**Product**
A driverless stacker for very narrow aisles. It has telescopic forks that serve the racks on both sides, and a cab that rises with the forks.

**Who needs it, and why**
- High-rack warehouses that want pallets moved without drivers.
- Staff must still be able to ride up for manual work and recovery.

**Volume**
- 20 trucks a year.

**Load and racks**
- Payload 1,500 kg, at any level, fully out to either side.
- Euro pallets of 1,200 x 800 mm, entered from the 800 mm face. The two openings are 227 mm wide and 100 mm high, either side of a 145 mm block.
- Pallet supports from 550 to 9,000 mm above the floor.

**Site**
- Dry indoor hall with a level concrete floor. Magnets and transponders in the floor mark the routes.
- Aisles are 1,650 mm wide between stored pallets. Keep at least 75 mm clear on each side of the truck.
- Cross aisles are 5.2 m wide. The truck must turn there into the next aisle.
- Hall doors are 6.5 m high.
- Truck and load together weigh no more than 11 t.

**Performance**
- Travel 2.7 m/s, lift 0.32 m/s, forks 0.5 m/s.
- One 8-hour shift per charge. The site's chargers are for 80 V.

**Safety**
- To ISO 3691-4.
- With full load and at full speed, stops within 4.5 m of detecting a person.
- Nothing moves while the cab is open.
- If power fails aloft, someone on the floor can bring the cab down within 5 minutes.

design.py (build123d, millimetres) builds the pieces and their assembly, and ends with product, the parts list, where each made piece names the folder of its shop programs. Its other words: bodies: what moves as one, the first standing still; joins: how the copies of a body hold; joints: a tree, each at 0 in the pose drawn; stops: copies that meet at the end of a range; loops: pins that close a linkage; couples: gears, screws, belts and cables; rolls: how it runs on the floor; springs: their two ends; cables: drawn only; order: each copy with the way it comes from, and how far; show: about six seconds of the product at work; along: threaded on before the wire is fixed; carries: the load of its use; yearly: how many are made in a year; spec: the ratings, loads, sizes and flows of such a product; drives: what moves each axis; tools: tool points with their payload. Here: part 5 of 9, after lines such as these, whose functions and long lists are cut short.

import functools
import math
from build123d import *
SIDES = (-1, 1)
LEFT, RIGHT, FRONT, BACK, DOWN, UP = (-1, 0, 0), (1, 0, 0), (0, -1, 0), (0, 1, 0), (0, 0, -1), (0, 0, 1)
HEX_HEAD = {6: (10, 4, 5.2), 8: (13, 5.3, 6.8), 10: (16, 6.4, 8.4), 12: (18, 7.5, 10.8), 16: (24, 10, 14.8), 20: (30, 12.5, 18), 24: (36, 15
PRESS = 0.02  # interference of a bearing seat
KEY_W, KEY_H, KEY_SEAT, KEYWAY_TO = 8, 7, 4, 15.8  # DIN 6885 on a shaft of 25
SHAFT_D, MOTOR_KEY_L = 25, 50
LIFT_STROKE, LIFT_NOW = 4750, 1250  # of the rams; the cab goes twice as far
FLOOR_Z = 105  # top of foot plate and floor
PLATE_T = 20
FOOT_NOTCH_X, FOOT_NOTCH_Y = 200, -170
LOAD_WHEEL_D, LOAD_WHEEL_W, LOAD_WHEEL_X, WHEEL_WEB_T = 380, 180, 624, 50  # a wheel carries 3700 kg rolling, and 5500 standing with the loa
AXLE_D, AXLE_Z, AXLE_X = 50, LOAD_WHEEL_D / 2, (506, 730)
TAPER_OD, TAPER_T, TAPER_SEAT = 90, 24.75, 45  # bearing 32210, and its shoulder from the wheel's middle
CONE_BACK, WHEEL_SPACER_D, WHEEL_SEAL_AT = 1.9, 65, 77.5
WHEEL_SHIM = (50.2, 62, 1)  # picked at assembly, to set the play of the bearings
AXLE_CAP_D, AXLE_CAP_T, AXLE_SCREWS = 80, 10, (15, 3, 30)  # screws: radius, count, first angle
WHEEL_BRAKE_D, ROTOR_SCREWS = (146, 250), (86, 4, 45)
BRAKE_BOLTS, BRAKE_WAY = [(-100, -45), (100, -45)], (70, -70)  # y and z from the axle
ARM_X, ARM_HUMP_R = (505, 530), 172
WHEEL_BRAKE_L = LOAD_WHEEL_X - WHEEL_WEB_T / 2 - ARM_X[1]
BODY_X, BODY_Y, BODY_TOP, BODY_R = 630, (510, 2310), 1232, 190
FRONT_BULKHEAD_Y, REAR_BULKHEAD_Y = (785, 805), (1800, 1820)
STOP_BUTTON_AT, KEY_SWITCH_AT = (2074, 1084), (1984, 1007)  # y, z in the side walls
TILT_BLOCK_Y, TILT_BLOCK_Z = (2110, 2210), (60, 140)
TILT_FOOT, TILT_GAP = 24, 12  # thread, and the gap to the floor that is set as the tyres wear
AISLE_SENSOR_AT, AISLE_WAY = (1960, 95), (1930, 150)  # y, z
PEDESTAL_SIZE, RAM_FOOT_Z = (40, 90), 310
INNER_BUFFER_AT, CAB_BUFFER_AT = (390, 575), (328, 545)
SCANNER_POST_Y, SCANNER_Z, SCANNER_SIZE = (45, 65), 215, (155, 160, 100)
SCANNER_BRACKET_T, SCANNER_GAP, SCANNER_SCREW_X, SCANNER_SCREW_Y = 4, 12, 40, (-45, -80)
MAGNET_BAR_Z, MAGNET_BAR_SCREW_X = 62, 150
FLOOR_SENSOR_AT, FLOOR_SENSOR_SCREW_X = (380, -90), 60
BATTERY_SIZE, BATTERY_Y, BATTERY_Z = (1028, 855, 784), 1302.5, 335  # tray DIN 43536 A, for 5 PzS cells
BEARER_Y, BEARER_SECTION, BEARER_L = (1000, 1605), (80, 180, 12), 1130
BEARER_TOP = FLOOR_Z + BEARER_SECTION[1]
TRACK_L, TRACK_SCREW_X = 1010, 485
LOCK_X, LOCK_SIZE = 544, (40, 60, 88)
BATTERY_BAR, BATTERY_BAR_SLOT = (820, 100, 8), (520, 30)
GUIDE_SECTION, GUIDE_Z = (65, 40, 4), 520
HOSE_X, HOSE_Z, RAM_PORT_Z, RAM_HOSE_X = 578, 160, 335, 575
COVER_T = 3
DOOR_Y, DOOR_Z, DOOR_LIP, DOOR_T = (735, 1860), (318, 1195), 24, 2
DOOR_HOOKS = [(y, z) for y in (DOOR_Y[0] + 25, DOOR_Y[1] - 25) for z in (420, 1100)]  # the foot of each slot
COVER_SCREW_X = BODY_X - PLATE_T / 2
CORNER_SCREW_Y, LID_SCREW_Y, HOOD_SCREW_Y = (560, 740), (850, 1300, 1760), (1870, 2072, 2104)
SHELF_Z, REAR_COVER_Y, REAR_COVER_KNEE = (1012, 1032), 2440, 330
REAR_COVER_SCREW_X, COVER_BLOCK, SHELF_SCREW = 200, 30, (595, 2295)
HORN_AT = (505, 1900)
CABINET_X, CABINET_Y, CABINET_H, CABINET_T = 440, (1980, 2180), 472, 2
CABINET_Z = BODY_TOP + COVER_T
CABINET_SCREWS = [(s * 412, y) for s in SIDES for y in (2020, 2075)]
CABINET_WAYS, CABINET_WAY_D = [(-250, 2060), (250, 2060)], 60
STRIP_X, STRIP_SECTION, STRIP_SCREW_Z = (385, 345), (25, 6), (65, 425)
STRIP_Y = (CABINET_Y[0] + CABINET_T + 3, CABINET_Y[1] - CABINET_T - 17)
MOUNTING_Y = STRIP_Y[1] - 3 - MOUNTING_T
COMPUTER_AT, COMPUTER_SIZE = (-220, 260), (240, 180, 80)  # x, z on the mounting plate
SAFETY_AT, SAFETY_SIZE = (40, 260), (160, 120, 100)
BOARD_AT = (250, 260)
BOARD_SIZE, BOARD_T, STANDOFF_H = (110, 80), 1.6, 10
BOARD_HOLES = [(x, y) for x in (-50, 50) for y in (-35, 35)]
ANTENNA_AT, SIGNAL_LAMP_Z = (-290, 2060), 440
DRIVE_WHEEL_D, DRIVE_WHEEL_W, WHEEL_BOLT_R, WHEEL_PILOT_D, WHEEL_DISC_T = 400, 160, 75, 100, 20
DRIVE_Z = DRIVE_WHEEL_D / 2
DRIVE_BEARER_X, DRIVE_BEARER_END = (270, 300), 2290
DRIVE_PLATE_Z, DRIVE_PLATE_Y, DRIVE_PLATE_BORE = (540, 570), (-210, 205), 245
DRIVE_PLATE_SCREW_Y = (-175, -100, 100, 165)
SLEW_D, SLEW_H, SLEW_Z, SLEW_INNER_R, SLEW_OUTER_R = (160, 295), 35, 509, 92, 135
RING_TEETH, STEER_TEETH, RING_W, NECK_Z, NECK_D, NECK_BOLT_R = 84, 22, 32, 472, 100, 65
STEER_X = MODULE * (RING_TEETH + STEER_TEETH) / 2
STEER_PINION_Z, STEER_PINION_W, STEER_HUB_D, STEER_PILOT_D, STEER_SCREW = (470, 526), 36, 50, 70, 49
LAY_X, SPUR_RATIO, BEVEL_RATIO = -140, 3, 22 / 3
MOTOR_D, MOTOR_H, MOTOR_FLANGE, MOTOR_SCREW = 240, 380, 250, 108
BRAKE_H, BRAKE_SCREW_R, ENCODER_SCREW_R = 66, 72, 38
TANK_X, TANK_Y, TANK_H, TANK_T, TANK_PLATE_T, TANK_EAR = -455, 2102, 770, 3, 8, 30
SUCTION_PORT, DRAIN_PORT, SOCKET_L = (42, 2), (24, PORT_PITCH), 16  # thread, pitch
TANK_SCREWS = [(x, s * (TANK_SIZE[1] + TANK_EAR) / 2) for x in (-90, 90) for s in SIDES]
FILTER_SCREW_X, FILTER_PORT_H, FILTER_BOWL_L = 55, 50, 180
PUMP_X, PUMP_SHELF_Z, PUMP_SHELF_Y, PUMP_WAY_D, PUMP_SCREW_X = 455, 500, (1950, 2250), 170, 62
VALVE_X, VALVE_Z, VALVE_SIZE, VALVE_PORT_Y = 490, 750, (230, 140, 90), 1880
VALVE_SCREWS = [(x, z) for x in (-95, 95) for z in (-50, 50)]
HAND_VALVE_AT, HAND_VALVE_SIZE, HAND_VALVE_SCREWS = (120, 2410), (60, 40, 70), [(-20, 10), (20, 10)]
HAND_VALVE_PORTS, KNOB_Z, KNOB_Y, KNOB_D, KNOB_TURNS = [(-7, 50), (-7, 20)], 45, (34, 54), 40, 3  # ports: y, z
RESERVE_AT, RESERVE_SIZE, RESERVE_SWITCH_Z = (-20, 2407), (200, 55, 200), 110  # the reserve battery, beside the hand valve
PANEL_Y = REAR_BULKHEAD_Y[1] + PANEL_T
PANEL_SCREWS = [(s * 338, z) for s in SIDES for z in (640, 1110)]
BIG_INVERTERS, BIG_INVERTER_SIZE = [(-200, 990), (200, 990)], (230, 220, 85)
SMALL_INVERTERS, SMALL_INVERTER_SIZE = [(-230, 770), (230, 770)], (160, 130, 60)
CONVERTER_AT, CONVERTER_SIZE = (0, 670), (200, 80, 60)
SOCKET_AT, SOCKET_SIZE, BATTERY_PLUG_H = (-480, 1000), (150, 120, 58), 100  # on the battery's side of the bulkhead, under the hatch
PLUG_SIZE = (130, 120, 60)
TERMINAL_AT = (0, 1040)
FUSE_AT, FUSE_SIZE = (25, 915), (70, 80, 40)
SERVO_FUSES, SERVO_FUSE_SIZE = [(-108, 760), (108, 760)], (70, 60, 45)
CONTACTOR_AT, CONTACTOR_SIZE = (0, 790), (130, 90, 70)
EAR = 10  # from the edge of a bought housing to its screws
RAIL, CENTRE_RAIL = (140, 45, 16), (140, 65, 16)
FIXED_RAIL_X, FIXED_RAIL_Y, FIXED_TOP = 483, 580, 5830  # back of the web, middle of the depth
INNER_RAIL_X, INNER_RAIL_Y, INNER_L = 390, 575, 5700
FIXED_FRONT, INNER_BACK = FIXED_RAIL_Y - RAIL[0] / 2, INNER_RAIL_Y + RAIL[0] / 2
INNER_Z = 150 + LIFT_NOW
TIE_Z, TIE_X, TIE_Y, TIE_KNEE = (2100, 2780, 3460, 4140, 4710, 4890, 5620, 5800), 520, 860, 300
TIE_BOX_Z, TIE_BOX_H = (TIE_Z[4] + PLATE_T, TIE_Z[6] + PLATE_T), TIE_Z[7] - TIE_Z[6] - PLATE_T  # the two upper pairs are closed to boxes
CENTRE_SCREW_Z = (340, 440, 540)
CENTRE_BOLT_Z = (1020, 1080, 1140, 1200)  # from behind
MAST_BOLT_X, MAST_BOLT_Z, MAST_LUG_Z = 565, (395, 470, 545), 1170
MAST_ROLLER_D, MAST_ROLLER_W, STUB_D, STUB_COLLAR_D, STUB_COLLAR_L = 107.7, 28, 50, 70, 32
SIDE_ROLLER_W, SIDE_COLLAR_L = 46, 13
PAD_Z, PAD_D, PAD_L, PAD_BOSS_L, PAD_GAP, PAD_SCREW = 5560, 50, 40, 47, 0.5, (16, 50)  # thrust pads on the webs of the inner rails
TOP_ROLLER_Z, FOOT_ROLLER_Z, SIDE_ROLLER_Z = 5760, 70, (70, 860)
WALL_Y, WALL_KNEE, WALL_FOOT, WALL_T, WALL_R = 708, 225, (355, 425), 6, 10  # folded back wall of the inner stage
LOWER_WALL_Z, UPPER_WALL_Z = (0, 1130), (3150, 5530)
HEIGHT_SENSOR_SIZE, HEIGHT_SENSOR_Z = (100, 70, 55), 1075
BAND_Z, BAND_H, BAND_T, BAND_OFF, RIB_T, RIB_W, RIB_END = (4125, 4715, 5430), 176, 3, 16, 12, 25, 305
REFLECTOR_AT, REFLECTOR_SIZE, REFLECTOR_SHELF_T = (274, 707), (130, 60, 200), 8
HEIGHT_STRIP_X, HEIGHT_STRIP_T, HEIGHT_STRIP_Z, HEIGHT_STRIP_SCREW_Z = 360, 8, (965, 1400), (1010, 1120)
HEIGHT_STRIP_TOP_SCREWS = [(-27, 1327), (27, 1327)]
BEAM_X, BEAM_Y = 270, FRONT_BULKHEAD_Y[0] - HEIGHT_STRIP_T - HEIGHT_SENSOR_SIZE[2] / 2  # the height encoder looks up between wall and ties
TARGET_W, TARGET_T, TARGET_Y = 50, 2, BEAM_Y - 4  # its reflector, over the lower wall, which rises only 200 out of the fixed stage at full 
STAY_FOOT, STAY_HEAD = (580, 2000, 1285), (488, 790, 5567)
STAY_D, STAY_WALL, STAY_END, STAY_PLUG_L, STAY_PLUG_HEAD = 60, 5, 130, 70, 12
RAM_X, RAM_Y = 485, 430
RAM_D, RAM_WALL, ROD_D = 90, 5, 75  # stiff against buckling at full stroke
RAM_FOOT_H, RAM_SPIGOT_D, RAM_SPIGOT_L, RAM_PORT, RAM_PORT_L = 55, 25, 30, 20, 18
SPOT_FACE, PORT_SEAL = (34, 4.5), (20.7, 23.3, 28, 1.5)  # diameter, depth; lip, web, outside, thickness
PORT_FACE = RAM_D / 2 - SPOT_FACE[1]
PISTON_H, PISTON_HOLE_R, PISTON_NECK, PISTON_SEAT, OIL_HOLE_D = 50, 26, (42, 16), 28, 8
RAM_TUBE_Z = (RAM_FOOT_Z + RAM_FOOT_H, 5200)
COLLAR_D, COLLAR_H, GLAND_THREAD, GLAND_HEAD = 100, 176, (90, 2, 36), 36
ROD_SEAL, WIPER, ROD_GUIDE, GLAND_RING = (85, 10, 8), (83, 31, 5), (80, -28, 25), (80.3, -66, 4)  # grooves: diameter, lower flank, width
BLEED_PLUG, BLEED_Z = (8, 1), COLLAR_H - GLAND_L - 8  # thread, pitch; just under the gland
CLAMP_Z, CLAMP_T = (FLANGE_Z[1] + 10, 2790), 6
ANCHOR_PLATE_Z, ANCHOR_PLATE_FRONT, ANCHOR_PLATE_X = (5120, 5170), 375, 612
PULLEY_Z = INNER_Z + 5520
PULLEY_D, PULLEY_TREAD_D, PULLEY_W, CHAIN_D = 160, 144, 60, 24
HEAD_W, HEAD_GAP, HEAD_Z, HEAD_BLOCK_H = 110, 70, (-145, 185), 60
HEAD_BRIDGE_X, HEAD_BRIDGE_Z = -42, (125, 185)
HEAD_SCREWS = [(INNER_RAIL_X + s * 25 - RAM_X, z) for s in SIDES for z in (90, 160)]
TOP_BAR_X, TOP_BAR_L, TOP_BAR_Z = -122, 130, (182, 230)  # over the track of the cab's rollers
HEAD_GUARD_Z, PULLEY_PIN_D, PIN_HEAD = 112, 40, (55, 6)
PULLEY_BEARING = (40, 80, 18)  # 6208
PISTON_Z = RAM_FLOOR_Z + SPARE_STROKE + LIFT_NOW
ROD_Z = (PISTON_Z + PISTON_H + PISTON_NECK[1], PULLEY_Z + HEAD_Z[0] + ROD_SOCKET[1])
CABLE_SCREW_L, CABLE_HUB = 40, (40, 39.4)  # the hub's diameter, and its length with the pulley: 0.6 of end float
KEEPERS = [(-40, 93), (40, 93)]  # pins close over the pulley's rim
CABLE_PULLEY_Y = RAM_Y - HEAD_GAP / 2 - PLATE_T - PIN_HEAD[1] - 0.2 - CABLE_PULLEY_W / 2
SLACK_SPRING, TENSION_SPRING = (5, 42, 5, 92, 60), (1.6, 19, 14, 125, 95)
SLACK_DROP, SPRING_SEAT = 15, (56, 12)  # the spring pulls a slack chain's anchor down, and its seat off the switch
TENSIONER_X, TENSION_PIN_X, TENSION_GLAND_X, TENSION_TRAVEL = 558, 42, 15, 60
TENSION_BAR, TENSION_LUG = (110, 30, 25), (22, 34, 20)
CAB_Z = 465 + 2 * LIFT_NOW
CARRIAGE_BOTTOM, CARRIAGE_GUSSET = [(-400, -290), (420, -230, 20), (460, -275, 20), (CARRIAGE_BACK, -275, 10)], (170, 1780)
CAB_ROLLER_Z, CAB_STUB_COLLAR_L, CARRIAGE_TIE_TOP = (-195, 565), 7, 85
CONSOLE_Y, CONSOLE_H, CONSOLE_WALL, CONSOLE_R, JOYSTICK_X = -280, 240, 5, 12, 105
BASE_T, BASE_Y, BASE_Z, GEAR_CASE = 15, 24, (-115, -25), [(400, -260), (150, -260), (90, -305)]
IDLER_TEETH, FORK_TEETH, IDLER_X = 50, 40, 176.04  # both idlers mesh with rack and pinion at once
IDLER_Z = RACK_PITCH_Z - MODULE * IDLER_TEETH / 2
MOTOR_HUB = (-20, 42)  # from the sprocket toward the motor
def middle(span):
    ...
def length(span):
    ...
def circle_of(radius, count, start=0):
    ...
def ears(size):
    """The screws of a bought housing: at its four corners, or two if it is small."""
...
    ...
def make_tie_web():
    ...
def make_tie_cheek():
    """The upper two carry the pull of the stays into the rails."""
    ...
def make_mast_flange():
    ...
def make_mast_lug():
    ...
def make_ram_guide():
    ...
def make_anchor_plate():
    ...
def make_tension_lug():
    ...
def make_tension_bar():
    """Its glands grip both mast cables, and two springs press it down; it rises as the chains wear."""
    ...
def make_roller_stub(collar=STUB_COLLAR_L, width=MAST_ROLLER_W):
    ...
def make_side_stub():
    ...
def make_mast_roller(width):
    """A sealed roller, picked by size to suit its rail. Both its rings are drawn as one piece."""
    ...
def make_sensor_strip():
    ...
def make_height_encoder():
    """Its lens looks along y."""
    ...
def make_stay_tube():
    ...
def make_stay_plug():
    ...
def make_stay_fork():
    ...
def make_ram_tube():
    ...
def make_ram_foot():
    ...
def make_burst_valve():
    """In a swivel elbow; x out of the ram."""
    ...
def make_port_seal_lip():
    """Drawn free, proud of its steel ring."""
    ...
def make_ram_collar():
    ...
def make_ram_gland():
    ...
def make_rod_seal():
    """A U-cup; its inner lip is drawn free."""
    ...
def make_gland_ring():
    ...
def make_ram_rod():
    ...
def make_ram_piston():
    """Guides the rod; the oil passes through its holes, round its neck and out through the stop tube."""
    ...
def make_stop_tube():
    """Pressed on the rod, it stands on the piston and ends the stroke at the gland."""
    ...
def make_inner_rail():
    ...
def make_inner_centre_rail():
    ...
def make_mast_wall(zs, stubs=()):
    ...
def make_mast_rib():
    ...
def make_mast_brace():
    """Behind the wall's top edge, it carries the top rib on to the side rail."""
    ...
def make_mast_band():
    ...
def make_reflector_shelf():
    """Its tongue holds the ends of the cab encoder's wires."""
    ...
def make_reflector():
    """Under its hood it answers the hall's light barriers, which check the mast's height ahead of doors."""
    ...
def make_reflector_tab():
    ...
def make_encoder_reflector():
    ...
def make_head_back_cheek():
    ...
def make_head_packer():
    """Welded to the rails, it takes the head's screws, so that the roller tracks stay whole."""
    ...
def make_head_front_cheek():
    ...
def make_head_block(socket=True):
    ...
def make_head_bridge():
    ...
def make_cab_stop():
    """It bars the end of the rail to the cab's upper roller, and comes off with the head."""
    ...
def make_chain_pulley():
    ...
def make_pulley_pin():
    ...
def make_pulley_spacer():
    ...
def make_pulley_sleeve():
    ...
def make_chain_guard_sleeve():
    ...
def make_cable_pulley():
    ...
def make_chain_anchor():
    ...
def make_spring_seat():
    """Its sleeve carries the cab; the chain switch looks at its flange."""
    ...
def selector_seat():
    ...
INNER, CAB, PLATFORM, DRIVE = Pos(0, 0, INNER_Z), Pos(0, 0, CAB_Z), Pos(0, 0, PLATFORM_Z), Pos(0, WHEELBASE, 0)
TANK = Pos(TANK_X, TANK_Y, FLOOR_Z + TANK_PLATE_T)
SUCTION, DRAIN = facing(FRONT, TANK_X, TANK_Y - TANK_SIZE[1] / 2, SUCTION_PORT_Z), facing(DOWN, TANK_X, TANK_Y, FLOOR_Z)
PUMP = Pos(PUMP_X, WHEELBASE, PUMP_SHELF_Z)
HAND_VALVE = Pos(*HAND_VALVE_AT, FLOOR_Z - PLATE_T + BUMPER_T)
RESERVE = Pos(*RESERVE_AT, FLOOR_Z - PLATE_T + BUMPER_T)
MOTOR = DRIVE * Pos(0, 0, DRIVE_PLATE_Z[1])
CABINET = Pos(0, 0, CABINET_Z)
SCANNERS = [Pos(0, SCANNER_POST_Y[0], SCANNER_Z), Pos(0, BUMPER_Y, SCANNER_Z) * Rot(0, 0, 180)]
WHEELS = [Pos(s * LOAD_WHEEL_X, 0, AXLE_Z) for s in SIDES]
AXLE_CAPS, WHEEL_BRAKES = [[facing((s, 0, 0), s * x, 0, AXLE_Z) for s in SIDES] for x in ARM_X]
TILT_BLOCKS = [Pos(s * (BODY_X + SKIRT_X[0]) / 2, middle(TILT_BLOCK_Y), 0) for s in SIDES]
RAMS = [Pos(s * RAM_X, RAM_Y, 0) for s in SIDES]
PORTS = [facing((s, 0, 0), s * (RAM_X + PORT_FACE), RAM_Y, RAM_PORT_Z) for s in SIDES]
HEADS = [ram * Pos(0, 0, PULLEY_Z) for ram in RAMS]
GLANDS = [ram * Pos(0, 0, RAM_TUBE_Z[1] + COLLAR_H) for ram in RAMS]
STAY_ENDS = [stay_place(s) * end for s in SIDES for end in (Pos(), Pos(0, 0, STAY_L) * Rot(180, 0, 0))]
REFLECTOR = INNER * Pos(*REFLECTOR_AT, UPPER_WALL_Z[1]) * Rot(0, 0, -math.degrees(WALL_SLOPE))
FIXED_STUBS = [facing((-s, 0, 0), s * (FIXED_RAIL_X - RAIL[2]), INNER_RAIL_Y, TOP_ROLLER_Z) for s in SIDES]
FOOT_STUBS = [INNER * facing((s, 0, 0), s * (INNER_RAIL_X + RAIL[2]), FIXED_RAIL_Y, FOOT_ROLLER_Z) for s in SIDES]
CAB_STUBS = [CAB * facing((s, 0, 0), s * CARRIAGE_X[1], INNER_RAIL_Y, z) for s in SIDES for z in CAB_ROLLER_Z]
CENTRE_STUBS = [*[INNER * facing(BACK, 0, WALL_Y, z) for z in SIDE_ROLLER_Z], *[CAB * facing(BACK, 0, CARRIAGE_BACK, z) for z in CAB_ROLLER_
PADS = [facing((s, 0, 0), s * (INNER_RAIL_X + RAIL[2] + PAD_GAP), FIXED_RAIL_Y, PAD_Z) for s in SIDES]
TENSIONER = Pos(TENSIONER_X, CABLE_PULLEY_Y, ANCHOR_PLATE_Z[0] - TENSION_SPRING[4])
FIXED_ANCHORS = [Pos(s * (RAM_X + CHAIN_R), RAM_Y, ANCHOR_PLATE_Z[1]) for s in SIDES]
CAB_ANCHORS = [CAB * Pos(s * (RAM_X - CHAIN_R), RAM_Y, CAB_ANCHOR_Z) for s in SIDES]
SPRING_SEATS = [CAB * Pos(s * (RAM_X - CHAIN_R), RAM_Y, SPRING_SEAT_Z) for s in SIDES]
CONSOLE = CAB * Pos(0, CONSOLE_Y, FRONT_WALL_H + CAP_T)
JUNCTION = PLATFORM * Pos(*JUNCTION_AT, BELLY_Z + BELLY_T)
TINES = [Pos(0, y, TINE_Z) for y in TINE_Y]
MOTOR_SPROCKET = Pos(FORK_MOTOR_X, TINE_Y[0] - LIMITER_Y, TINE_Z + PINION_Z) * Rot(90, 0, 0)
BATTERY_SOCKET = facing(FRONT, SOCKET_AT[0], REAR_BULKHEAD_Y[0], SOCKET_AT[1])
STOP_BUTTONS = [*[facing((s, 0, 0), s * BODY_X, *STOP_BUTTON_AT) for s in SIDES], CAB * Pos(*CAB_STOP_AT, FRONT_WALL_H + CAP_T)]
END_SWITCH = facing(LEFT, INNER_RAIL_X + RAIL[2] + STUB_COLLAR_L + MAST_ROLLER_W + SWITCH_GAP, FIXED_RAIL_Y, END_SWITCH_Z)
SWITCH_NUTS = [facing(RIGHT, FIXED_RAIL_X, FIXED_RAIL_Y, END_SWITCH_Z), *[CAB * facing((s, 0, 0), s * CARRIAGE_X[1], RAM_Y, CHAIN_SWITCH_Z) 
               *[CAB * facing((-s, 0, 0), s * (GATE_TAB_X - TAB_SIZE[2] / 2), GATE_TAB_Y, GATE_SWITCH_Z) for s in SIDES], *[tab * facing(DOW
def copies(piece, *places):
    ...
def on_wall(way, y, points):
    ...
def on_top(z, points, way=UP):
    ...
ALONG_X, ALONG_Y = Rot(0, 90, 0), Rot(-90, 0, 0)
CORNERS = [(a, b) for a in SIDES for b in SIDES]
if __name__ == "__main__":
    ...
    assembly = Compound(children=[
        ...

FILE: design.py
        *copies(make_hex_bolt(TILT_FOOT, 80), *[at * facing(DOWN, 0, 0, TILT_GAP + HEX_HEAD[TILT_FOOT][1]) for at in TILT_BLOCKS]),  # Tilt foot
        *copies(make_nut(TILT_FOOT, True), *[at * facing(DOWN, 0, 0, TILT_BLOCK_Z[0]) for at in TILT_BLOCKS]),  # Tilt foot lock nut
        *copies(make_ram_pedestal(), *[ram * Pos(0, 0, RAM_FOOT_Z) for ram in RAMS]),  # Ram pedestal
        Pos(0, middle(SCANNER_POST_Y), SCANNER_Z) * make_scanner_post(),  # Scanner post-1
        *copies(make_battery_bearer(), *[Pos(0, y, FLOOR_Z) for y in BEARER_Y]),  # Battery bearer
        *copies(make_battery_guide(), Pos(0, FRONT_BULKHEAD_Y[1] + GUIDE_SECTION[0] / 2, GUIDE_Z), Pos(0, REAR_BULKHEAD_Y[0] - GUIDE_SECTION[0] / 2, GUIDE_Z)),  # Battery guide
        *copies(make_drive_bearer(), *[DRIVE * Pos(s * middle(DRIVE_BEARER_X), 0, 0) for s in SIDES]),  # Drive bearer
        PUMP * make_pump_shelf(),  # Pump shelf-1
        *copies(make_stay_seat(), *[Pos(0, 0, BODY_TOP - PLATE_T / 2) * flip(s) for s in SIDES]),  # Stay seat
        *copies(make_stay_lug(), *[Pos(s * x, y, z) * stay_turn(s) * Rot(turn, 0, 0) for (x, y, z), turn in ((STAY_FOOT, 0), (STAY_HEAD, 180)) for s in SIDES]),  # Stay lug
        Pos(0, 0, SHELF_Z[0]) * make_rear_shelf(),  # Rear shelf-1
        *copies(make_cover_block(), *[Pos(s * REAR_COVER_SCREW_X, REAR_COVER_Y - COVER_T / 2, BEARER_TOP + COVER_BLOCK / 2) for s in SIDES], *[Pos(s * SHELF_SCREW[0], SHELF_SCREW[1], SHELF_Z[0]) * Rot(90, 0, 0) for s in SIDES]),  # Cover block
        *copies(make_cap_screw(6, 35), *on_top(SHELF_Z[1], [(s * SHELF_SCREW[0], SHELF_SCREW[1]) for s in SIDES])),  # Shelf screw

        *copies(make_load_wheel(), *[wheel * ALONG_X for wheel in WHEELS]),  # Load wheel
        *copies(make_tyre(LOAD_WHEEL_D, LOAD_WHEEL_W), *[wheel * ALONG_X for wheel in WHEELS]),  # Load tyre
        *copies(make_taper_outer_ring(), *[wheel * facing((s, 0, 0), s * TAPER_SEAT, 0, 0) for wheel in WHEELS for s in SIDES]),  # Wheel bearing outer ring
        *copies(make_taper_inner_ring(), *[wheel * facing((s, 0, 0), s * TAPER_SEAT, 0, 0) for wheel in WHEELS for s in SIDES]),  # Wheel bearing inner ring
        *copies(make_wheel_spacer(), *WHEEL_BRAKES),  # Wheel spacer
        *copies(make_wheel_sleeve(), *[wheel * facing(RIGHT, -TAPER_SEAT - CONE_BACK, 0, 0) for wheel in WHEELS]),  # Wheel sleeve
        *copies(make_ring(*WHEEL_SHIM), *[wheel * facing(LEFT, TAPER_SEAT + CONE_BACK, 0, 0) for wheel in WHEELS]),  # Wheel shim
        *copies(make_ring(WHEEL_SPACER_D, TAPER_OD, 10), *[wheel * facing((s, 0, 0), s * WHEEL_SEAL_AT, 0, 0) for wheel in WHEELS for s in SIDES]),  # Wheel seal
        *copies(make_wheel_axle(), *[facing((s, 0, 0), s * AXLE_X[0], 0, AXLE_Z) for s in SIDES]),  # Wheel axle
        *copies(make_axle_cap(), *AXLE_CAPS),  # Axle cap
        *copies(make_cap_screw(10, 30), *[cap * p for cap in AXLE_CAPS for p in on_top(-AXLE_CAP_T, circle_of(*AXLE_SCREWS), DOWN)]),  # Axle screw, thread lock
        *copies(make_wheel_brake(), *WHEEL_BRAKES),  # Wheel brake
        *copies(make_wheel_brake_rotor(), *WHEEL_BRAKES),  # Wheel brake rotor
        *copies(make_cap_screw(12, 45), *[facing((-s, 0, 0), s * ARM_X[0], y, AXLE_Z + z) for s in SIDES for y, z in BRAKE_BOLTS]),  # Wheel brake screw, thread lock
        *copies(make_cap_screw(10, 70), *[brake * p for brake in WHEEL_BRAKES for p in on_top(WHEEL_BRAKE_L + WHEEL_WEB_T, circle_of(*ROTOR_SCREWS))]),  # Rotor screw, thread lock

        *copies(make_battery_door(), *[Pos(s * BODY_X, middle(DOOR_Y), 0) * hand(s) for s in SIDES]),  # Battery door
        *copies(make_door_hook(), *[Pos(s * BODY_X, y, z) * hand(s) for s in SIDES for y, z in DOOR_HOOKS]),  # Door hook
        Pos(0, 0, BODY_TOP) * make_battery_lid(),  # Battery lid-1
        *copies(make_corner_cover(), *[Pos(0, 0, BODY_TOP + COVER_T / 2) * flip(s) for s in SIDES]),  # Corner cover
        Pos(0, 0, BODY_TOP) * make_deck(),  # Deck-1
        Pos(0, 0, BODY_TOP) * make_hood(),  # Hood-1
        *copies(make_button_screw(8, 16), *on_top(CABINET_Z, [(s * COVER_SCREW_X, y) for y in LID_SCREW_Y for s in SIDES])),  # Lid screw
        *copies(make_button_screw(8, 16), *on_top(CABINET_Z, [(s * COVER_SCREW_X, y) for y in CORNER_SCREW_Y + HOOD_SCREW_Y for s in SIDES])),  # Hood screw
        Pos(0, REAR_COVER_Y, 0) * make_rear_cover(),  # Rear cover-1
        *copies(make_button_screw(6, 16), *on_wall(BACK, REAR_COVER_Y + COVER_T / 2, [(s * REAR_COVER_SCREW_X, z) for s in SIDES for z in (BEARER_TOP + COVER_BLOCK / 2, middle(SHELF_Z))])),  # Rear cover screw
        *copies(make_stop_button_body(), *STOP_BUTTONS),  # Emergency stop body
        *copies(make_stop_button_head(), *[at * Pos(0, 0, 14) for at in STOP_BUTTONS]),  # Emergency stop button
        *copies(make_key_switch(), *[facing((s, 0, 0), s * BODY_X, *KEY_SWITCH_AT) for s in SIDES]),  # Key switch
        Pos(-HORN_AT[0], HORN_AT[1], CABINET_Z) * make_horn(),  # Horn-1

        CABINET * Pos(0, CABINET_Y[0], 0) * make_cabinet_shell(),  # Cabinet shell-1
        *copies(make_cabinet_side(), *[CABINET * Pos(s * (CABINET_X - CABINET_T / 2), CABINET_Y[0], 0) for s in SIDES]),  # Cabinet side
        *copies(make_cabinet_strip(), *[CABINET * Pos(s * x, y, 0) for x, y in zip(STRIP_X, STRIP_Y) for s in SIDES]),  # Cabinet strip
        CABINET * Pos(0, CABINET_Y[0], 0) * make_cabinet_door(),  # Cabinet door-1
        *copies(make_button_screw(6, 10), *on_wall(FRONT, CABINET_Y[0], [(s * STRIP_X[0], CABINET_Z + z) for s in SIDES for z in STRIP_SCREW_Z])),  # Cabinet door screw
        *copies(make_cap_screw(8, 20), *on_top(CABINET_Z + CABINET_T, CABINET_SCREWS)),  # Heavy unit screw
        *copies(make_grommet(CABINET_WAY_D - 10, CABINET_WAY_D, COVER_T + CABINET_T), *on_top(BODY_TOP, CABINET_WAYS)),  # Cabinet grommet
        CABINET * Pos(0, MOUNTING_Y, 0) * make_mounting_plate(),  # Mounting plate-1
        *copies(make_cap_screw(6, 12), *on_wall(FRONT, MOUNTING_Y, [(s * STRIP_X[1], CABINET_Z + z) for s in SIDES for z in STRIP_SCREW_Z])),  # Short unit screw
        CABINET * facing(FRONT, COMPUTER_AT[0], MOUNTING_Y, COMPUTER_AT[1]) * make_housing(COMPUTER_SIZE, 9),  # Vehicle computer-1
        CABINET * facing(FRONT, SAFETY_AT[0], MOUNTING_Y, SAFETY_AT[1]) * make_housing(SAFETY_SIZE, 2),  # Safety controller-1
        *copies(make_cap_screw(6, 12), *[CABINET * p for p in on_wall(FRONT, MOUNTING_Y - 6, ears_at(COMPUTER_AT, COMPUTER_SIZE) + ears_at(SAFETY_AT, SAFETY_SIZE))]),  # Short unit screw
        *copies(make_standoff(), *[CABINET * p for p in on_wall(FRONT, MOUNTING_Y, [(BOARD_AT[0] + x, BOARD_AT[1] + y) for x, y in BOARD_HOLES])]),  # Standoff
        *copies(make_io_board(), CABINET * facing(FRONT, BOARD_AT[0], MOUNTING_Y - STANDOFF_H, BOARD_AT[1]), JUNCTION * Pos(0, 0, STANDOFF_H)),  # IO board
        *copies(make_cap_screw(3, 6), *[board * Pos(x, y, STANDOFF_H + BOARD_T) for board in (CABINET * facing(FRONT, BOARD_AT[0], MOUNTING_Y, BOARD_AT[1]), JUNCTION) for x, y in BOARD_HOLES]),  # Board screw
        CABINET * Pos(*ANTENNA_AT, CABINET_H) * make_antenna(),  # Antenna-1
        CABINET * Pos(0, CABINET_Y[0], SIGNAL_LAMP_Z) * make_signal_lamp_foot(),  # Signal lamp foot-1
        CABINET * Pos(0, CABINET_Y[0] - 36, SIGNAL_LAMP_Z + 50) * make_signal_lens(),  # Red signal lamp-1
        CABINET * Pos(0, CABINET_Y[0] - 36, SIGNAL_LAMP_Z + 98) * make_signal_lens(),  # Green signal lamp-1
        *copies(make_nut(16, True), CABINET * facing(DOWN, *ANTENNA_AT, CABINET_H - CABINET_T), CABINET * facing(BACK, 0, CABINET_Y[0] + CABINET_T, SIGNAL_LAMP_Z), *[CONSOLE * facing(DOWN, s * JOYSTICK_X, 0, CONSOLE_H - CONSOLE_WALL) for s in SIDES], CONSOLE * selector_seat() * facing(DOWN, 0, 0, -CONSOLE_WALL)),  # Panel nut

        *copies(make_scanner_bracket(), *SCANNERS),  # Scanner bracket
        *copies(make_button_screw(8, 16), *[at * facing(FRONT, s * SCANNER_SCREW_X, -SCANNER_BRACKET_T, 0) for at in SCANNERS for s in SIDES]),  # Bracket screw
        *copies(make_scanner(), *SCANNERS),  # Safety scanner
        *copies(make_scanner_window(), *[at * Pos(0, -114, -SCANNER_SIZE[2] / 2) for at in SCANNERS]),  # Safety scanner window
        *copies(make_button_screw(8, 16), *[at * facing((s, 0, 0), s * (SCANNER_SIZE[0] / 2 + SCANNER_BRACKET_T), y, 0) for s in SIDES for at in SCANNERS for y in SCANNER_SCREW_Y]),  # Scanner screw
        Pos(0, FOOT_NOTCH_Y, MAGNET_BAR_Z) * make_magnet_bar(),  # Magnet bar-1
        *copies(make_cap_screw(8, 80), *on_wall(FRONT, FOOT_NOTCH_Y - 68, [(s * MAGNET_BAR_SCREW_X, MAGNET_BAR_Z) for s in SIDES])),  # Magnet bar screw
        *copies(make_floor_sensor(), *[Pos(s * FLOOR_SENSOR_AT[0], FLOOR_SENSOR_AT[1], FLOOR_Z) for s in SIDES]),  # Floor sensor
        *copies(make_cap_screw(8, 20), *on_top(FLOOR_Z + 8, floor_sensor_screws())),  # Heavy unit screw
        *copies(make_aisle_sensor(), *[Pos(s * BODY_X, *AISLE_SENSOR_AT) * hand(s) for s in SIDES]),  # Aisle sensor
        *copies(make_cap_screw(8, 80), *[facing((s, 0, 0), s * (BODY_X + 68), *AISLE_SENSOR_AT) for s in SIDES]),  # Aisle sensor screw
        *copies(make_buffer(60, INNER_Z - LIFT_NOW - FLOOR_Z), *[Pos(s * INNER_BUFFER_AT[0], INNER_BUFFER_AT[1], FLOOR_Z) for s in SIDES]),  # Mast buffer

        *copies(make_buffer(40, CAB_Z - 2 * LIFT_NOW + CARRIAGE_BOTTOM[-1][1] - FLOOR_Z), *[Pos(s * CAB_BUFFER_AT[0], CAB_BUFFER_AT[1], FLOOR_Z) for s in SIDES]),  # Cab buffer

        *copies(make_roller_track(), *[Pos(0, y, BEARER_TOP) for y in BEARER_Y]),  # Roller track
        *copies(make_cap_screw(8, 16), *on_top(BEARER_TOP + 4, [(s * TRACK_SCREW_X, y) for s in SIDES for y in BEARER_Y])),  # Track screw
        Pos(0, BATTERY_Y, BATTERY_Z) * make_battery(),  # Battery-1
        *copies(make_battery_lock(), *[Pos(s * LOCK_X, y, BEARER_TOP) for s in SIDES for y in BEARER_Y]),  # Battery lock
        *copies(make_battery_bar(), *[Pos(s * (LOCK_X - (LOCK_SIZE[0] + BATTERY_BAR[2]) / 2), BATTERY_Y, BATTERY_Z + BATTERY_BAR[1] / 2) for s in SIDES]),  # Battery bar
        *copies(make_hex_bolt(12, 100), *on_top(BEARER_TOP + LOCK_SIZE[2], [(s * LOCK_X, y) for s in SIDES for y in BEARER_Y])),  # Lock bolt
        BATTERY_SOCKET * make_housing(SOCKET_SIZE),  # Battery socket-1
        BATTERY_SOCKET * make_battery_plug(),  # Battery plug-1
        *copies(make_cap_screw(6, 16), *on_wall(FRONT, REAR_BULKHEAD_Y[0] - 6, ears_at(SOCKET_AT, SOCKET_SIZE))),  # Long unit screw

        DRIVE * Pos(0, 0, DRIVE_PLATE_Z[0]) * make_drive_plate(),  # Drive plate-1
        *copies(make_cap_screw(12, 50), *[MOTOR * p for p in on_top(0, [(s * middle(DRIVE_BEARER_X), y) for s in SIDES for y in DRIVE_PLATE_SCREW_Y])]),  # Drive plate screw
        *copies(make_steering_stop(), *[DRIVE * Pos(x, y, DRIVE_PLATE_Z[0]) for x, y in steering_stops()]),  # Steering stop
        *copies(make_cap_screw(12, 50), *[MOTOR * p for p in on_top(0, steering_stops())]),  # Steering stop screw, thread lock
        DRIVE * Pos(0, 0, SLEW_Z) * make_slewing_outer_ring(),  # Slewing bearing outer ring-1
        DRIVE * Pos(0, 0, SLEW_Z) * make_slewing_inner_ring(),  # Slewing bearing inner ring-1
        *copies(make_cap_screw(10, 45), *[DRIVE * p for p in on_top(SLEW_Z + 11, circle_of(SLEW_OUTER_R, 12), DOWN)]),  # Outer ring screw
        DRIVE * Pos(0, 0, NECK_Z) * make_ring_gear(),  # Ring gear-1
        *copies(make_cap_screw(10, 45), *[DRIVE * p for p in on_top(NECK_Z + 12, circle_of(SLEW_INNER_R, 12), DOWN)]),  # Ring gear screw, thread lock
        DRIVE * make_gearbox_housing(),  # Gearbox housing-1
        DRIVE * make_gearbox_input(),  # Gearbox input-1
        DRIVE * Pos(LAY_X, 0, 0) * make_gearbox_lay_shaft(),  # Gearbox lay shaft-1
        DRIVE * Pos(0, 0, DRIVE_Z) * ALONG_X * make_gearbox_output(),  # Gearbox output-1
        *copies(make_cap_screw(12, 55), *[DRIVE * p for p in on_top(SLEW_Z + 5, circle_of(NECK_BOLT_R, 6, 15))]),  # Gearbox screw, thread lock
        DRIVE * Pos(0, 0, DRIVE_Z) * ALONG_X * make_drive_wheel(),  # Drive wheel-1
        DRIVE * Pos(0, 0, DRIVE_Z) * ALONG_X * make_tyre(DRIVE_WHEEL_D, DRIVE_WHEEL_W),  # Drive tyre-1
        *copies(make_hex_bolt(16, 40), *[DRIVE * Pos(0, 0, DRIVE_Z) * ALONG_X * Pos(x, y, WHEEL_DISC_T) for x, y in circle_of(WHEEL_BOLT_R, 7)]),  # Wheel bolt, thread lock
        MOTOR * make_traction_motor(),  # Traction motor-1
        MOTOR * make_traction_rotor(),  # Traction rotor-1
        *copies(make_cap_screw(12, 35), *[at * Pos(a * MOTOR_SCREW, b * MOTOR_SCREW, 15) for at in (MOTOR, PUMP) for a, b in CORNERS]),  # Motor screw
        MOTOR * Pos(0, 0, MOTOR_H) * make_brake_body(),  # Brake-1
        MOTOR * Pos(0, 0, MOTOR_H) * make_brake_disc(),  # Brake disc-1
        *copies(make_cap_screw(8, 80), *[MOTOR * p for p in on_top(MOTOR_H + BRAKE_H, circle_of(BRAKE_SCREW_R, 3, 90))]),  # Brake screw
        MOTOR * Pos(0, 0, MOTOR_H + BRAKE_H) * make_motor_encoder(),  # Traction encoder-1
        *copies(make_cap_screw(5, 12), *[MOTOR * Pos(s * ENCODER_SCREW_R, 0, MOTOR_H + BRAKE_H + 3) for s in SIDES]),  # Encoder screw
        MOTOR * Pos(STEER_X, 0, 0) * make_steering_motor(),  # Steering motor-1
        MOTOR * Pos(STEER_X, 0, 0) * Rot(0, 0, 180 / STEER_TEETH) * make_steering_shaft(),  # Steering motor shaft-1
        *copies(make_cap_screw(8, 30), *[MOTOR * Pos(STEER_X + a * STEER_SCREW, b * STEER_SCREW, 12) for a, b in CORNERS]),  # Steering motor screw
        DRIVE * Pos(STEER_X, 0, STEER_PINION_Z[0]) * Rot(0, 0, 180 / STEER_TEETH) * make_steering_pinion(),  # Steering pinion-1
        *copies(make_key(MOTOR_KEY_L), DRIVE * Pos(STEER_X, 0, middle(STEER_PINION_Z)) * Rot(0, 0, 180 / STEER_TEETH) * Pos(SHAFT_D / 2 - KEY_SEAT, 0, 0), MOTOR_SPROCKET * Pos(SHAFT_D / 2 - KEY_SEAT, 0, middle(MOTOR_HUB))),  # Motor key
        *copies(make_ring(10.5, 36, 3), DRIVE * facing(DOWN, STEER_X, 0, STEER_PINION_Z[0]), *[tine * facing(FRONT, s * IDLER_X, -BASE_Y - BASE_T, IDLER_Z) for tine in TINES for s in SIDES]),  # End washer
        *copies(make_hex_bolt(10, 20), DRIVE * facing(DOWN, STEER_X, 0, STEER_PINION_Z[0] - 3), *[tine * facing(FRONT, s * IDLER_X, -BASE_Y - BASE_T - 3, IDLER_Z) for tine in TINES for s in SIDES]),  # End bolt, thread lock

        TANK * Pos(0, 0, -TANK_PLATE_T) * make_tank_base(),  # Tank base-1
        TANK * make_tank_wall(True),  # Tank front wall-1
        TANK * Rot(0, 0, 180) * make_tank_wall(),  # Tank back wall-1
        TANK * Pos(0, 0, TANK_H) * make_tank_lid(),  # Tank lid-1
        SUCTION * make_tank_socket(SUCTION_PORT[0]),  # Suction socket-1
        SUCTION * Pos(0, 0, SOCKET_L) * make_tank_fitting(SUCTION_PORT[0], 32),  # Suction fitting-1
        DRAIN * make_tank_socket(DRAIN_PORT[0]),  # Drain socket-1
        DRAIN * Pos(0, 0, SOCKET_L) * make_tank_fitting(DRAIN_PORT[0]),  # Drain plug-1
        *copies(make_cap_screw(8, 20), *[TANK * p for p in on_top(0, TANK_SCREWS)]),  # Heavy unit screw
        TANK * Pos(0, 0, TANK_H + TANK_PLATE_T) * make_return_filter(),  # Return filter-1
        *copies(make_cap_screw(8, 20), *[TANK * Pos(s * FILTER_SCREW_X, 0, TANK_H + TANK_PLATE_T + 10) for s in SIDES]),  # Heavy unit screw
        PUMP * make_pump_motor(),  # Pump motor-1
        PUMP * make_pump(),  # Gear pump-1
        *copies(make_cap_screw(10, 35), *[PUMP * facing(DOWN, s * PUMP_SCREW_X, 0, -16) for s in SIDES]),  # Pump screw
        Pos(VALVE_X, REAR_BULKHEAD_Y[1], VALVE_Z) * make_valve_block(),  # Valve block-1
        *copies(make_cap_screw(8, 100), *on_wall(BACK, REAR_BULKHEAD_Y[1] + VALVE_SIZE[2], [(VALVE_X + x, VALVE_Z + z) for x, z in VALVE_SCREWS])),  # Valve screw
        HAND_VALVE * make_hand_valve(),  # Emergency lowering valve-1
        HAND_VALVE * facing(BACK, 0, KNOB_Y[0], KNOB_Z) * make_hand_valve_knob(),  # Emergency lowering knob-1
        *copies(make_cap_screw(6, 80), *[HAND_VALVE * p for p in on_top(HAND_VALVE_SIZE[2], HAND_VALVE_SCREWS)]),  # Lowering valve screw
        RESERVE * make_reserve_battery(),  # Reserve battery-1
        *copies(make_cap_screw(6, 16), *[RESERVE * p for p in on_top(6, ears(RESERVE_SIZE))]),  # Long unit screw

        Pos(0, REAR_BULKHEAD_Y[1], 0) * make_cooling_plate(),  # Cooling plate-1
        *copies(make_cap_screw(8, 25), *on_wall(BACK, PANEL_Y, PANEL_SCREWS)),  # Cooling plate screw
        on_wall(BACK, PANEL_Y, BIG_INVERTERS)[0] * make_housing(BIG_INVERTER_SIZE, 7),  # Traction inverter-1
        on_wall(BACK, PANEL_Y, BIG_INVERTERS)[1] * make_housing(BIG_INVERTER_SIZE, 7),  # Pump inverter-1
        *copies(make_housing(SMALL_INVERTER_SIZE, 4), *on_wall(BACK, PANEL_Y, SMALL_INVERTERS)),  # Servo inverter
        on_wall(BACK, PANEL_Y, [CONVERTER_AT])[0] * make_housing(CONVERTER_SIZE, 3),  # Converter-1
        on_wall(BACK, PANEL_Y, [TERMINAL_AT])[0] * make_housing(PLUG_SIZE, 1),  # Power terminal-1
        on_wall(BACK, PANEL_Y, [FUSE_AT])[0] * make_housing(FUSE_SIZE),  # Main fuse-1
        *copies(make_housing(SERVO_FUSE_SIZE), *on_wall(BACK, PANEL_Y, SERVO_FUSES)),  # Servo fuse
        on_wall(BACK, PANEL_Y, [CONTACTOR_AT])[0] * make_housing(CONTACTOR_SIZE),  # Main contactor-1
        *copies(make_cap_screw(6, 14), *on_wall(BACK, PANEL_Y + 6, panel_screws())),  # Inverter screw

        *copies(make_fixed_rail(), *[Pos(s * FIXED_RAIL_X, FIXED_RAIL_Y, FLOOR_Z) * Rot(0, 0, 90 * s) for s in SIDES]),  # Fixed rail
        Pos(0, FRONT_BULKHEAD_Y[0], FLOOR_Z) * Rot(0, 0, 180) * make_fixed_centre_rail(),  # Fixed centre rail-1
        *copies(make_hex_bolt(16, 35), *on_wall(BACK, FRONT_BULKHEAD_Y[1], [(0, z) for z in CENTRE_BOLT_Z])),  # Centre rail bolt, thread lock
        *copies(make_sunk_screw(16, 35), *on_wall(FRONT, FRONT_BULKHEAD_Y[0] - CENTRE_RAIL[2], [(0, z) for z in CENTRE_SCREW_Z])),  # Centre rail screw, thread lock
        *copies(make_mast_tie(), *[Pos(0, 0, z) for z in TIE_Z]),  # Mast tie
        *copies(make_tie_web(), *[Pos(0, FRONT_BULKHEAD_Y[0], z) for z in TIE_BOX_Z]),  # Tie web
        *copies(make_tie_cheek(), *[Pos(s * (FIXED_RAIL_X + PLATE_T / 2), 0, z) for s in SIDES for z in TIE_BOX_Z]),  # Tie cheek
        *copies(make_mast_flange(), *[Pos(0, FIXED_FRONT - PLATE_T / 2, 0) * hand(s) for s in SIDES]),  # Mast flange
        *copies(make_mast_lug(), *[Pos(0, FIXED_FRONT - PLATE_T / 2, MAST_LUG_Z) * hand(s) for s in SIDES]),  # Mast lug
        *copies(make_hex_bolt(20, 40), *on_wall(FRONT, FIXED_FRONT - PLATE_T, [(s * MAST_BOLT_X, z) for s in SIDES for z in (*MAST_BOLT_Z, MAST_LUG_Z)])),  # Mast bolt, thread lock
        *copies(make_ram_guide(), *[ram * Pos(0, 0, z) for ram in RAMS for z in CLAMP_Z]),  # Ram guide
        *copies(make_anchor_plate(), *[ram * Pos(0, 0, middle(ANCHOR_PLATE_Z)) * flip(s) for ram, s in zip(RAMS, SIDES)]),  # Anchor plate
        *copies(make_tension_lug(), *[Pos(TENSIONER_X + s * TENSION_PIN_X, ANCHOR_PLATE_FRONT, ANCHOR_PLATE_Z[0]) for s in SIDES]),  # Tension lug
        *copies(make_shoulder_screw(12, TENSION_SPRING[4] + TENSION_BAR[2], 10, 16), *[TENSIONER * facing(DOWN, s * TENSION_PIN_X, 0, TENSION_SPRING[4]) for s in SIDES]),  # Tension screw, thread lock
        *copies(make_spring(*TENSION_SPRING), *[TENSIONER * Pos(s * TENSION_PIN_X, 0, 0) for s in SIDES]),  # Cable spring
        TENSIONER * make_tension_bar(),  # Tension bar-1
        *copies(make_cable_gland(), *[TENSIONER * facing(DOWN, s * TENSION_GLAND_X, 0, -TENSION_BAR[2]) for s in SIDES]),  # Mast cable gland
        *copies(make_pad_boss(), *[facing((-s, 0, 0), s * (FIXED_RAIL_X - RAIL[2]), FIXED_RAIL_Y, PAD_Z) for s in SIDES]),  # Pad boss
        *copies(make_thrust_pad(), *PADS),  # Thrust pad
        *copies(make_set_screw(*PAD_SCREW), *[pad * Pos(0, 0, PAD_L + PAD_SCREW[1]) for pad in PADS]),  # Pad screw
        *copies(make_nut(PAD_SCREW[0], True), *[facing((s, 0, 0), s * FIXED_RAIL_X, FIXED_RAIL_Y, PAD_Z) for s in SIDES]),  # Pad lock nut
        END_SWITCH * make_inductive_switch(),  # Mast end switch-1
        *copies(make_switch_nut(), *SWITCH_NUTS),  # Switch nut
        *copies(make_roller_stub(), *FIXED_STUBS, *FOOT_STUBS),  # Roller stub
        *copies(make_side_stub(), *CENTRE_STUBS),  # Side stub
        *copies(make_mast_roller(MAST_ROLLER_W), *[stub * Pos(0, 0, STUB_COLLAR_L) for stub in FIXED_STUBS + FOOT_STUBS], *[stub * Pos(0, 0, CAB_STUB_COLLAR_L) for stub in CAB_STUBS]),  # Mast roller
        *copies(make_mast_roller(SIDE_ROLLER_W), *[stub * Pos(0, 0, SIDE_COLLAR_L) for stub in CENTRE_STUBS]),  # Side roller
        Pos(HEIGHT_STRIP_X, FRONT_BULKHEAD_Y[0], 0) * make_sensor_strip(),  # Sensor strip-1
        *copies(make_button_screw(8, 16), *on_wall(FRONT, FRONT_BULKHEAD_Y[0] - HEIGHT_STRIP_T, [(HEIGHT_STRIP_X, z) for z in HEIGHT_STRIP_SCREW_Z])),  # Sensor strip screw
        *copies(make_button_screw(6, 8), *on_wall(FRONT, FRONT_BULKHEAD_Y[0] - HEIGHT_STRIP_T, [(HEIGHT_STRIP_X + x, z) for x, z in HEIGHT_STRIP_TOP_SCREWS])),  # Strip top screw
        facing(FRONT, BEAM_X, FRONT_BULKHEAD_Y[0] - HEIGHT_STRIP_T, HEIGHT_SENSOR_Z) * make_height_encoder(),  # Height encoder-1
        *copies(make_cap_screw(6, 12), *on_wall(FRONT, FRONT_BULKHEAD_Y[0] - HEIGHT_STRIP_T - 6, ears_at((BEAM_X, HEIGHT_SENSOR_Z), HEIGHT_SENSOR_SIZE))),  # Short unit screw

        *copies(make_stay_tube(), *[stay_place(s) * Pos(0, 0, STAY_END + STAY_PLUG_HEAD) for s in SIDES]),  # Stay tube
        *copies(make_stay_plug(), *[end * Pos(0, 0, STAY_END) for end in STAY_ENDS]),  # Stay plug
        *copies(make_stay_fork(), *STAY_ENDS),  # Stay fork
        *copies(make_nut(24, True), *[end * Pos(0, 0, STAY_END - 12) for end in STAY_ENDS]),  # Stay lock nut
        *copies(make_hex_bolt(20, 80), *[end * facing((s, 0, 0), 24 * s, 0, 0) for end, s in zip(STAY_ENDS, (-1, -1, 1, 1))]),  # Stay bolt
        *copies(make_lock_nut(20), *[end * facing((-s, 0, 0), -24 * s, 0, 0) for end, s in zip(STAY_ENDS, (-1, -1, 1, 1))]),  # Stay nut

        *copies(make_ram_tube(), *[ram * Pos(0, 0, RAM_TUBE_Z[0]) for ram in RAMS]),  # Ram tube
        *copies(make_ram_foot(), *[ram * Pos(0, 0, RAM_FOOT_Z) * hand(s) for ram, s in zip(RAMS, SIDES)]),  # Ram foot
        *copies(make_set_screw(10, 30), *[ram * facing(FRONT, 0, 0.1 - RAM_SPIGOT_D / 2 - 30, RAM_FOOT_Z - RAM_SPIGOT_L / 2) for ram in RAMS]),  # Ram set screw, thread lock
        *copies(make_ring(*PORT_SEAL[1:]), *PORTS),  # Port seal ring
        *copies(make_port_seal_lip(), *PORTS),  # Port seal lip
        *copies(make_burst_valve(), *[Pos(s * (RAM_X + PORT_FACE + PORT_SEAL[3]), RAM_Y, RAM_PORT_Z) * flip(s) for s in SIDES]),  # Burst valve
        *copies(make_ram_collar(), *[ram * Pos(0, 0, RAM_TUBE_Z[1]) for ram in RAMS]),  # Ram collar
        *copies(make_set_screw(BLEED_PLUG[0], 8), *[ram * facing(FRONT, 0, -COLLAR_D / 2, RAM_TUBE_Z[1] + BLEED_Z) for ram in RAMS]),  # Bleed plug
        *copies(make_ram_gland(), *GLANDS),  # Ram gland
        *copies(make_rod_seal(), *[gland * Pos(0, 0, ROD_SEAL[1] + 0.5) for gland in GLANDS]),  # Rod seal
        *copies(make_ring(ROD_D, WIPER[0] + 4 * PRESS, WIPER[2] + 2), *[gland * Pos(0, 0, WIPER[1]) for gland in GLANDS]),  # Wiper
        *copies(make_ring(ROD_D + 0.1, ROD_GUIDE[0], ROD_GUIDE[2] - 0.2), *[gland * Pos(0, 0, ROD_GUIDE[1] + 0.1) for gland in GLANDS]),  # Rod guide tape
        *copies(make_gland_ring(), *[gland * Pos(0, 0, GLAND_RING[1] + GLAND_RING[2] / 2) for gland in GLANDS]),  # Gland O-ring
        *copies(make_ram_rod(), *[ram * Pos(0, 0, ROD_Z[0]) for ram in RAMS]),  # Ram rod
        *copies(make_ram_piston(), *[ram * Pos(0, 0, PISTON_Z) for ram in RAMS]),  # Ram piston
        *copies(make_stop_tube(), *[ram * Pos(0, 0, PISTON_Z + PISTON_H) for ram in RAMS]),  # Stop tube
        *copies(make_cap_screw(16, 70), *[ram * facing(DOWN, 0, 0, PISTON_Z + PISTON_SEAT) for ram in RAMS]),  # Piston screw, thread lock
        *copies(make_sunk_screw(16, 35), *[head * Pos(0, 0, HEAD_Z[0] + HEAD_BLOCK_H) for head in HEADS]),  # Rod screw, thread lock

        *copies(make_inner_rail(), *[INNER * Pos(s * INNER_RAIL_X, INNER_RAIL_Y, 0) * Rot(0, 0, 90 * s * way) for s in SIDES for way in (1, -1)]),  # Inner rail
        INNER * Pos(0, WALL_Y, 0) * Rot(0, 0, 180) * make_inner_centre_rail(),  # Inner centre rail-1
        INNER * Pos(0, 0, LOWER_WALL_Z[0]) * make_mast_wall(LOWER_WALL_Z, SIDE_ROLLER_Z),  # Lower mast wall-1
        INNER * Pos(0, 0, UPPER_WALL_Z[0]) * make_mast_wall(UPPER_WALL_Z),  # Upper mast wall-1
        *copies(make_mast_rib(), *[INNER * Pos(0, 0, z + edge * (BAND_H + RIB_T) / 2) * flip(s) for z in BAND_Z for s in SIDES for edge in SIDES]),  # Mast rib
        *copies(make_mast_brace(), *[INNER * Pos(0, 0, UPPER_WALL_Z[1] - RIB_T / 2) * flip(s) for s in SIDES]),  # Mast brace
        *copies(make_mast_band(), *[INNER * Pos(0, 0, z) * flip(s) for z in BAND_Z for s in SIDES]),  # Mast band
        INNER * Pos(0, 0, LOWER_WALL_Z[1]) * make_reflector_tab(),  # Reflector tab-1
        INNER * Pos(BEAM_X, TARGET_Y, LOWER_WALL_Z[1]) * make_encoder_reflector(),  # Encoder reflector-1
        REFLECTOR * make_reflector_shelf(),  # Reflector shelf-1
        REFLECTOR * Pos(0, 0, REFLECTOR_SHELF_T) * make_reflector(),  # Height reflector-1
        *copies(make_cap_screw(6, 12), *[REFLECTOR * Pos(s * (REFLECTOR_SIZE[0] / 2 + EAR), 10, REFLECTOR_SHELF_T + 6) for s in SIDES]),  # Short unit screw
        *copies(make_head_back_cheek(), *[head * Pos(0, (HEAD_GAP + PLATE_T) / 2, 0) * hand(s) for head, s in zip(HEADS, SIDES)]),  # Head back cheek
        *copies(make_head_packer(), *[head * Pos(0, (HEAD_GAP + 3 * PLATE_T) / 2, 0) * hand(s) for head, s in zip(HEADS, SIDES)]),  # Head packer
        *copies(make_head_front_cheek(), *[head * Pos(0, -(HEAD_GAP + PLATE_T) / 2, 0) for head in HEADS]),  # Head front cheek
        *copies(make_head_block(), *[head * Pos(0, 0, HEAD_Z[0]) for head in HEADS]),  # Head block
        *copies(make_head_bridge(), *[head * Pos(s * HEAD_BRIDGE_X, 0, 0) for head, s in zip(HEADS, SIDES)]),  # Head bridge
        *copies(make_cab_stop(), *[head * Pos(s * TOP_BAR_X, HEAD_GAP / 2 + PLATE_T, 0) for head, s in zip(HEADS, SIDES)]),  # Cab stop
        *copies(make_cap_screw(12, 35), *[head * facing(FRONT, s * x, HEAD_GAP / 2, z) for head, s in zip(HEADS, SIDES) for x, z in HEAD_SCREWS]),  # Head screw, thread lock
        *copies(make_chain_pulley(), *[head * ALONG_Y for head in HEADS]),  # Chain pulley
        *copies(make_bearing_outer_ring(*PULLEY_BEARING), *[head * facing((0, s, 0), 0, s * (PULLEY_W / 2 - PULLEY_BEARING[2]), 0) for head in HEADS for s in SIDES]),  # Pulley bearing outer ring
        *copies(make_bearing_inner_ring(*PULLEY_BEARING), *[head * facing((0, s, 0), 0, s * (PULLEY_W / 2 - PULLEY_BEARING[2]), 0) for head in HEADS for s in SIDES]),  # Pulley bearing inner ring
        *copies(make_pulley_spacer(), *[head * facing((0, s, 0), 0, s * PULLEY_W / 2, 0) for head in HEADS for s in SIDES]),  # Pulley spacer
        *copies(make_pulley_sleeve(), *[head * facing(BACK, 0, PULLEY_BEARING[2] - PULLEY_W / 2, 0) for head in HEADS]),  # Pulley sleeve
        *copies(make_pulley_pin(), *[head * facing(BACK, 0, -HEAD_GAP / 2 - PLATE_T, 0) for head in HEADS]),  # Pulley pin
        *copies(make_ring(13, 50, 4), *[head * facing(BACK, 0, HEAD_GAP / 2 + PLATE_T, 0) for head in HEADS]),  # Pin washer

        *copies(make_hex_bolt(12, 25), *[head * facing(BACK, 0, HEAD_GAP / 2 + PLATE_T + 4, 0) for head in HEADS]),  # Pin bolt, thread lock
        *copies(make_chain_guard_sleeve(), *[head * facing(BACK, 0, 0.5 - HEAD_GAP / 2, HEAD_GUARD_Z) for head in HEADS]),  # Chain guard sleeve
        *copies(make_cap_screw(12, 110), *[head * facing(FRONT, 0, -HEAD_GAP / 2 - PLATE_T, HEAD_GUARD_Z) for head in HEADS]),  # Chain guard screw
        facing(BACK, RAM_X, CABLE_PULLEY_Y, PULLEY_Z) * make_cable_pulley(),  # Cable pulley-1
        facing(FRONT, RAM_X, RAM_Y - HEAD_GAP / 2 - PLATE_T - PIN_HEAD[1], PULLEY_Z) * make_shoulder_screw(16, CABLE_SCREW_L, 12, 18),  # Cable pulley screw, thread lock-1
        *copies(make_shoulder_screw(12, 40, 10, 16), *[HEADS[1] * p for p in on_wall(FRONT, -HEAD_GAP / 2 - PLATE_T, KEEPERS)]),  # Cable keeper, thread lock
        *copies(make_chain_anchor(), *FIXED_ANCHORS, *CAB_ANCHORS),  # Chain anchor
        *copies(make_nut(20), *FIXED_ANCHORS, *[at * Pos(0, 0, SLACK_DROP) for at in CAB_ANCHORS], *[at * facing(DOWN, 0, 0, -length(ANCHOR_PLATE_Z)) for at in FIXED_ANCHORS]),  # Anchor nut
        *copies(make_nut(20), *[seat * facing(DOWN, 0, 0, -SPRING_SEAT[1] - z) for z in (0, HEX_HEAD[20][2]) for seat in SPRING_SEATS]),  # Anchor nut
        *copies(make_nut(20, True), *[at * Pos(0, 0, SLACK_DROP + HEX_HEAD[20][2]) for at in CAB_ANCHORS]),  # Anchor lock nut
        *copies(make_spring_seat(), *SPRING_SEATS),  # Spring seat
        *copies(make_spring(*SLACK_SPRING), *SPRING_SEATS),  # Slack chain spring
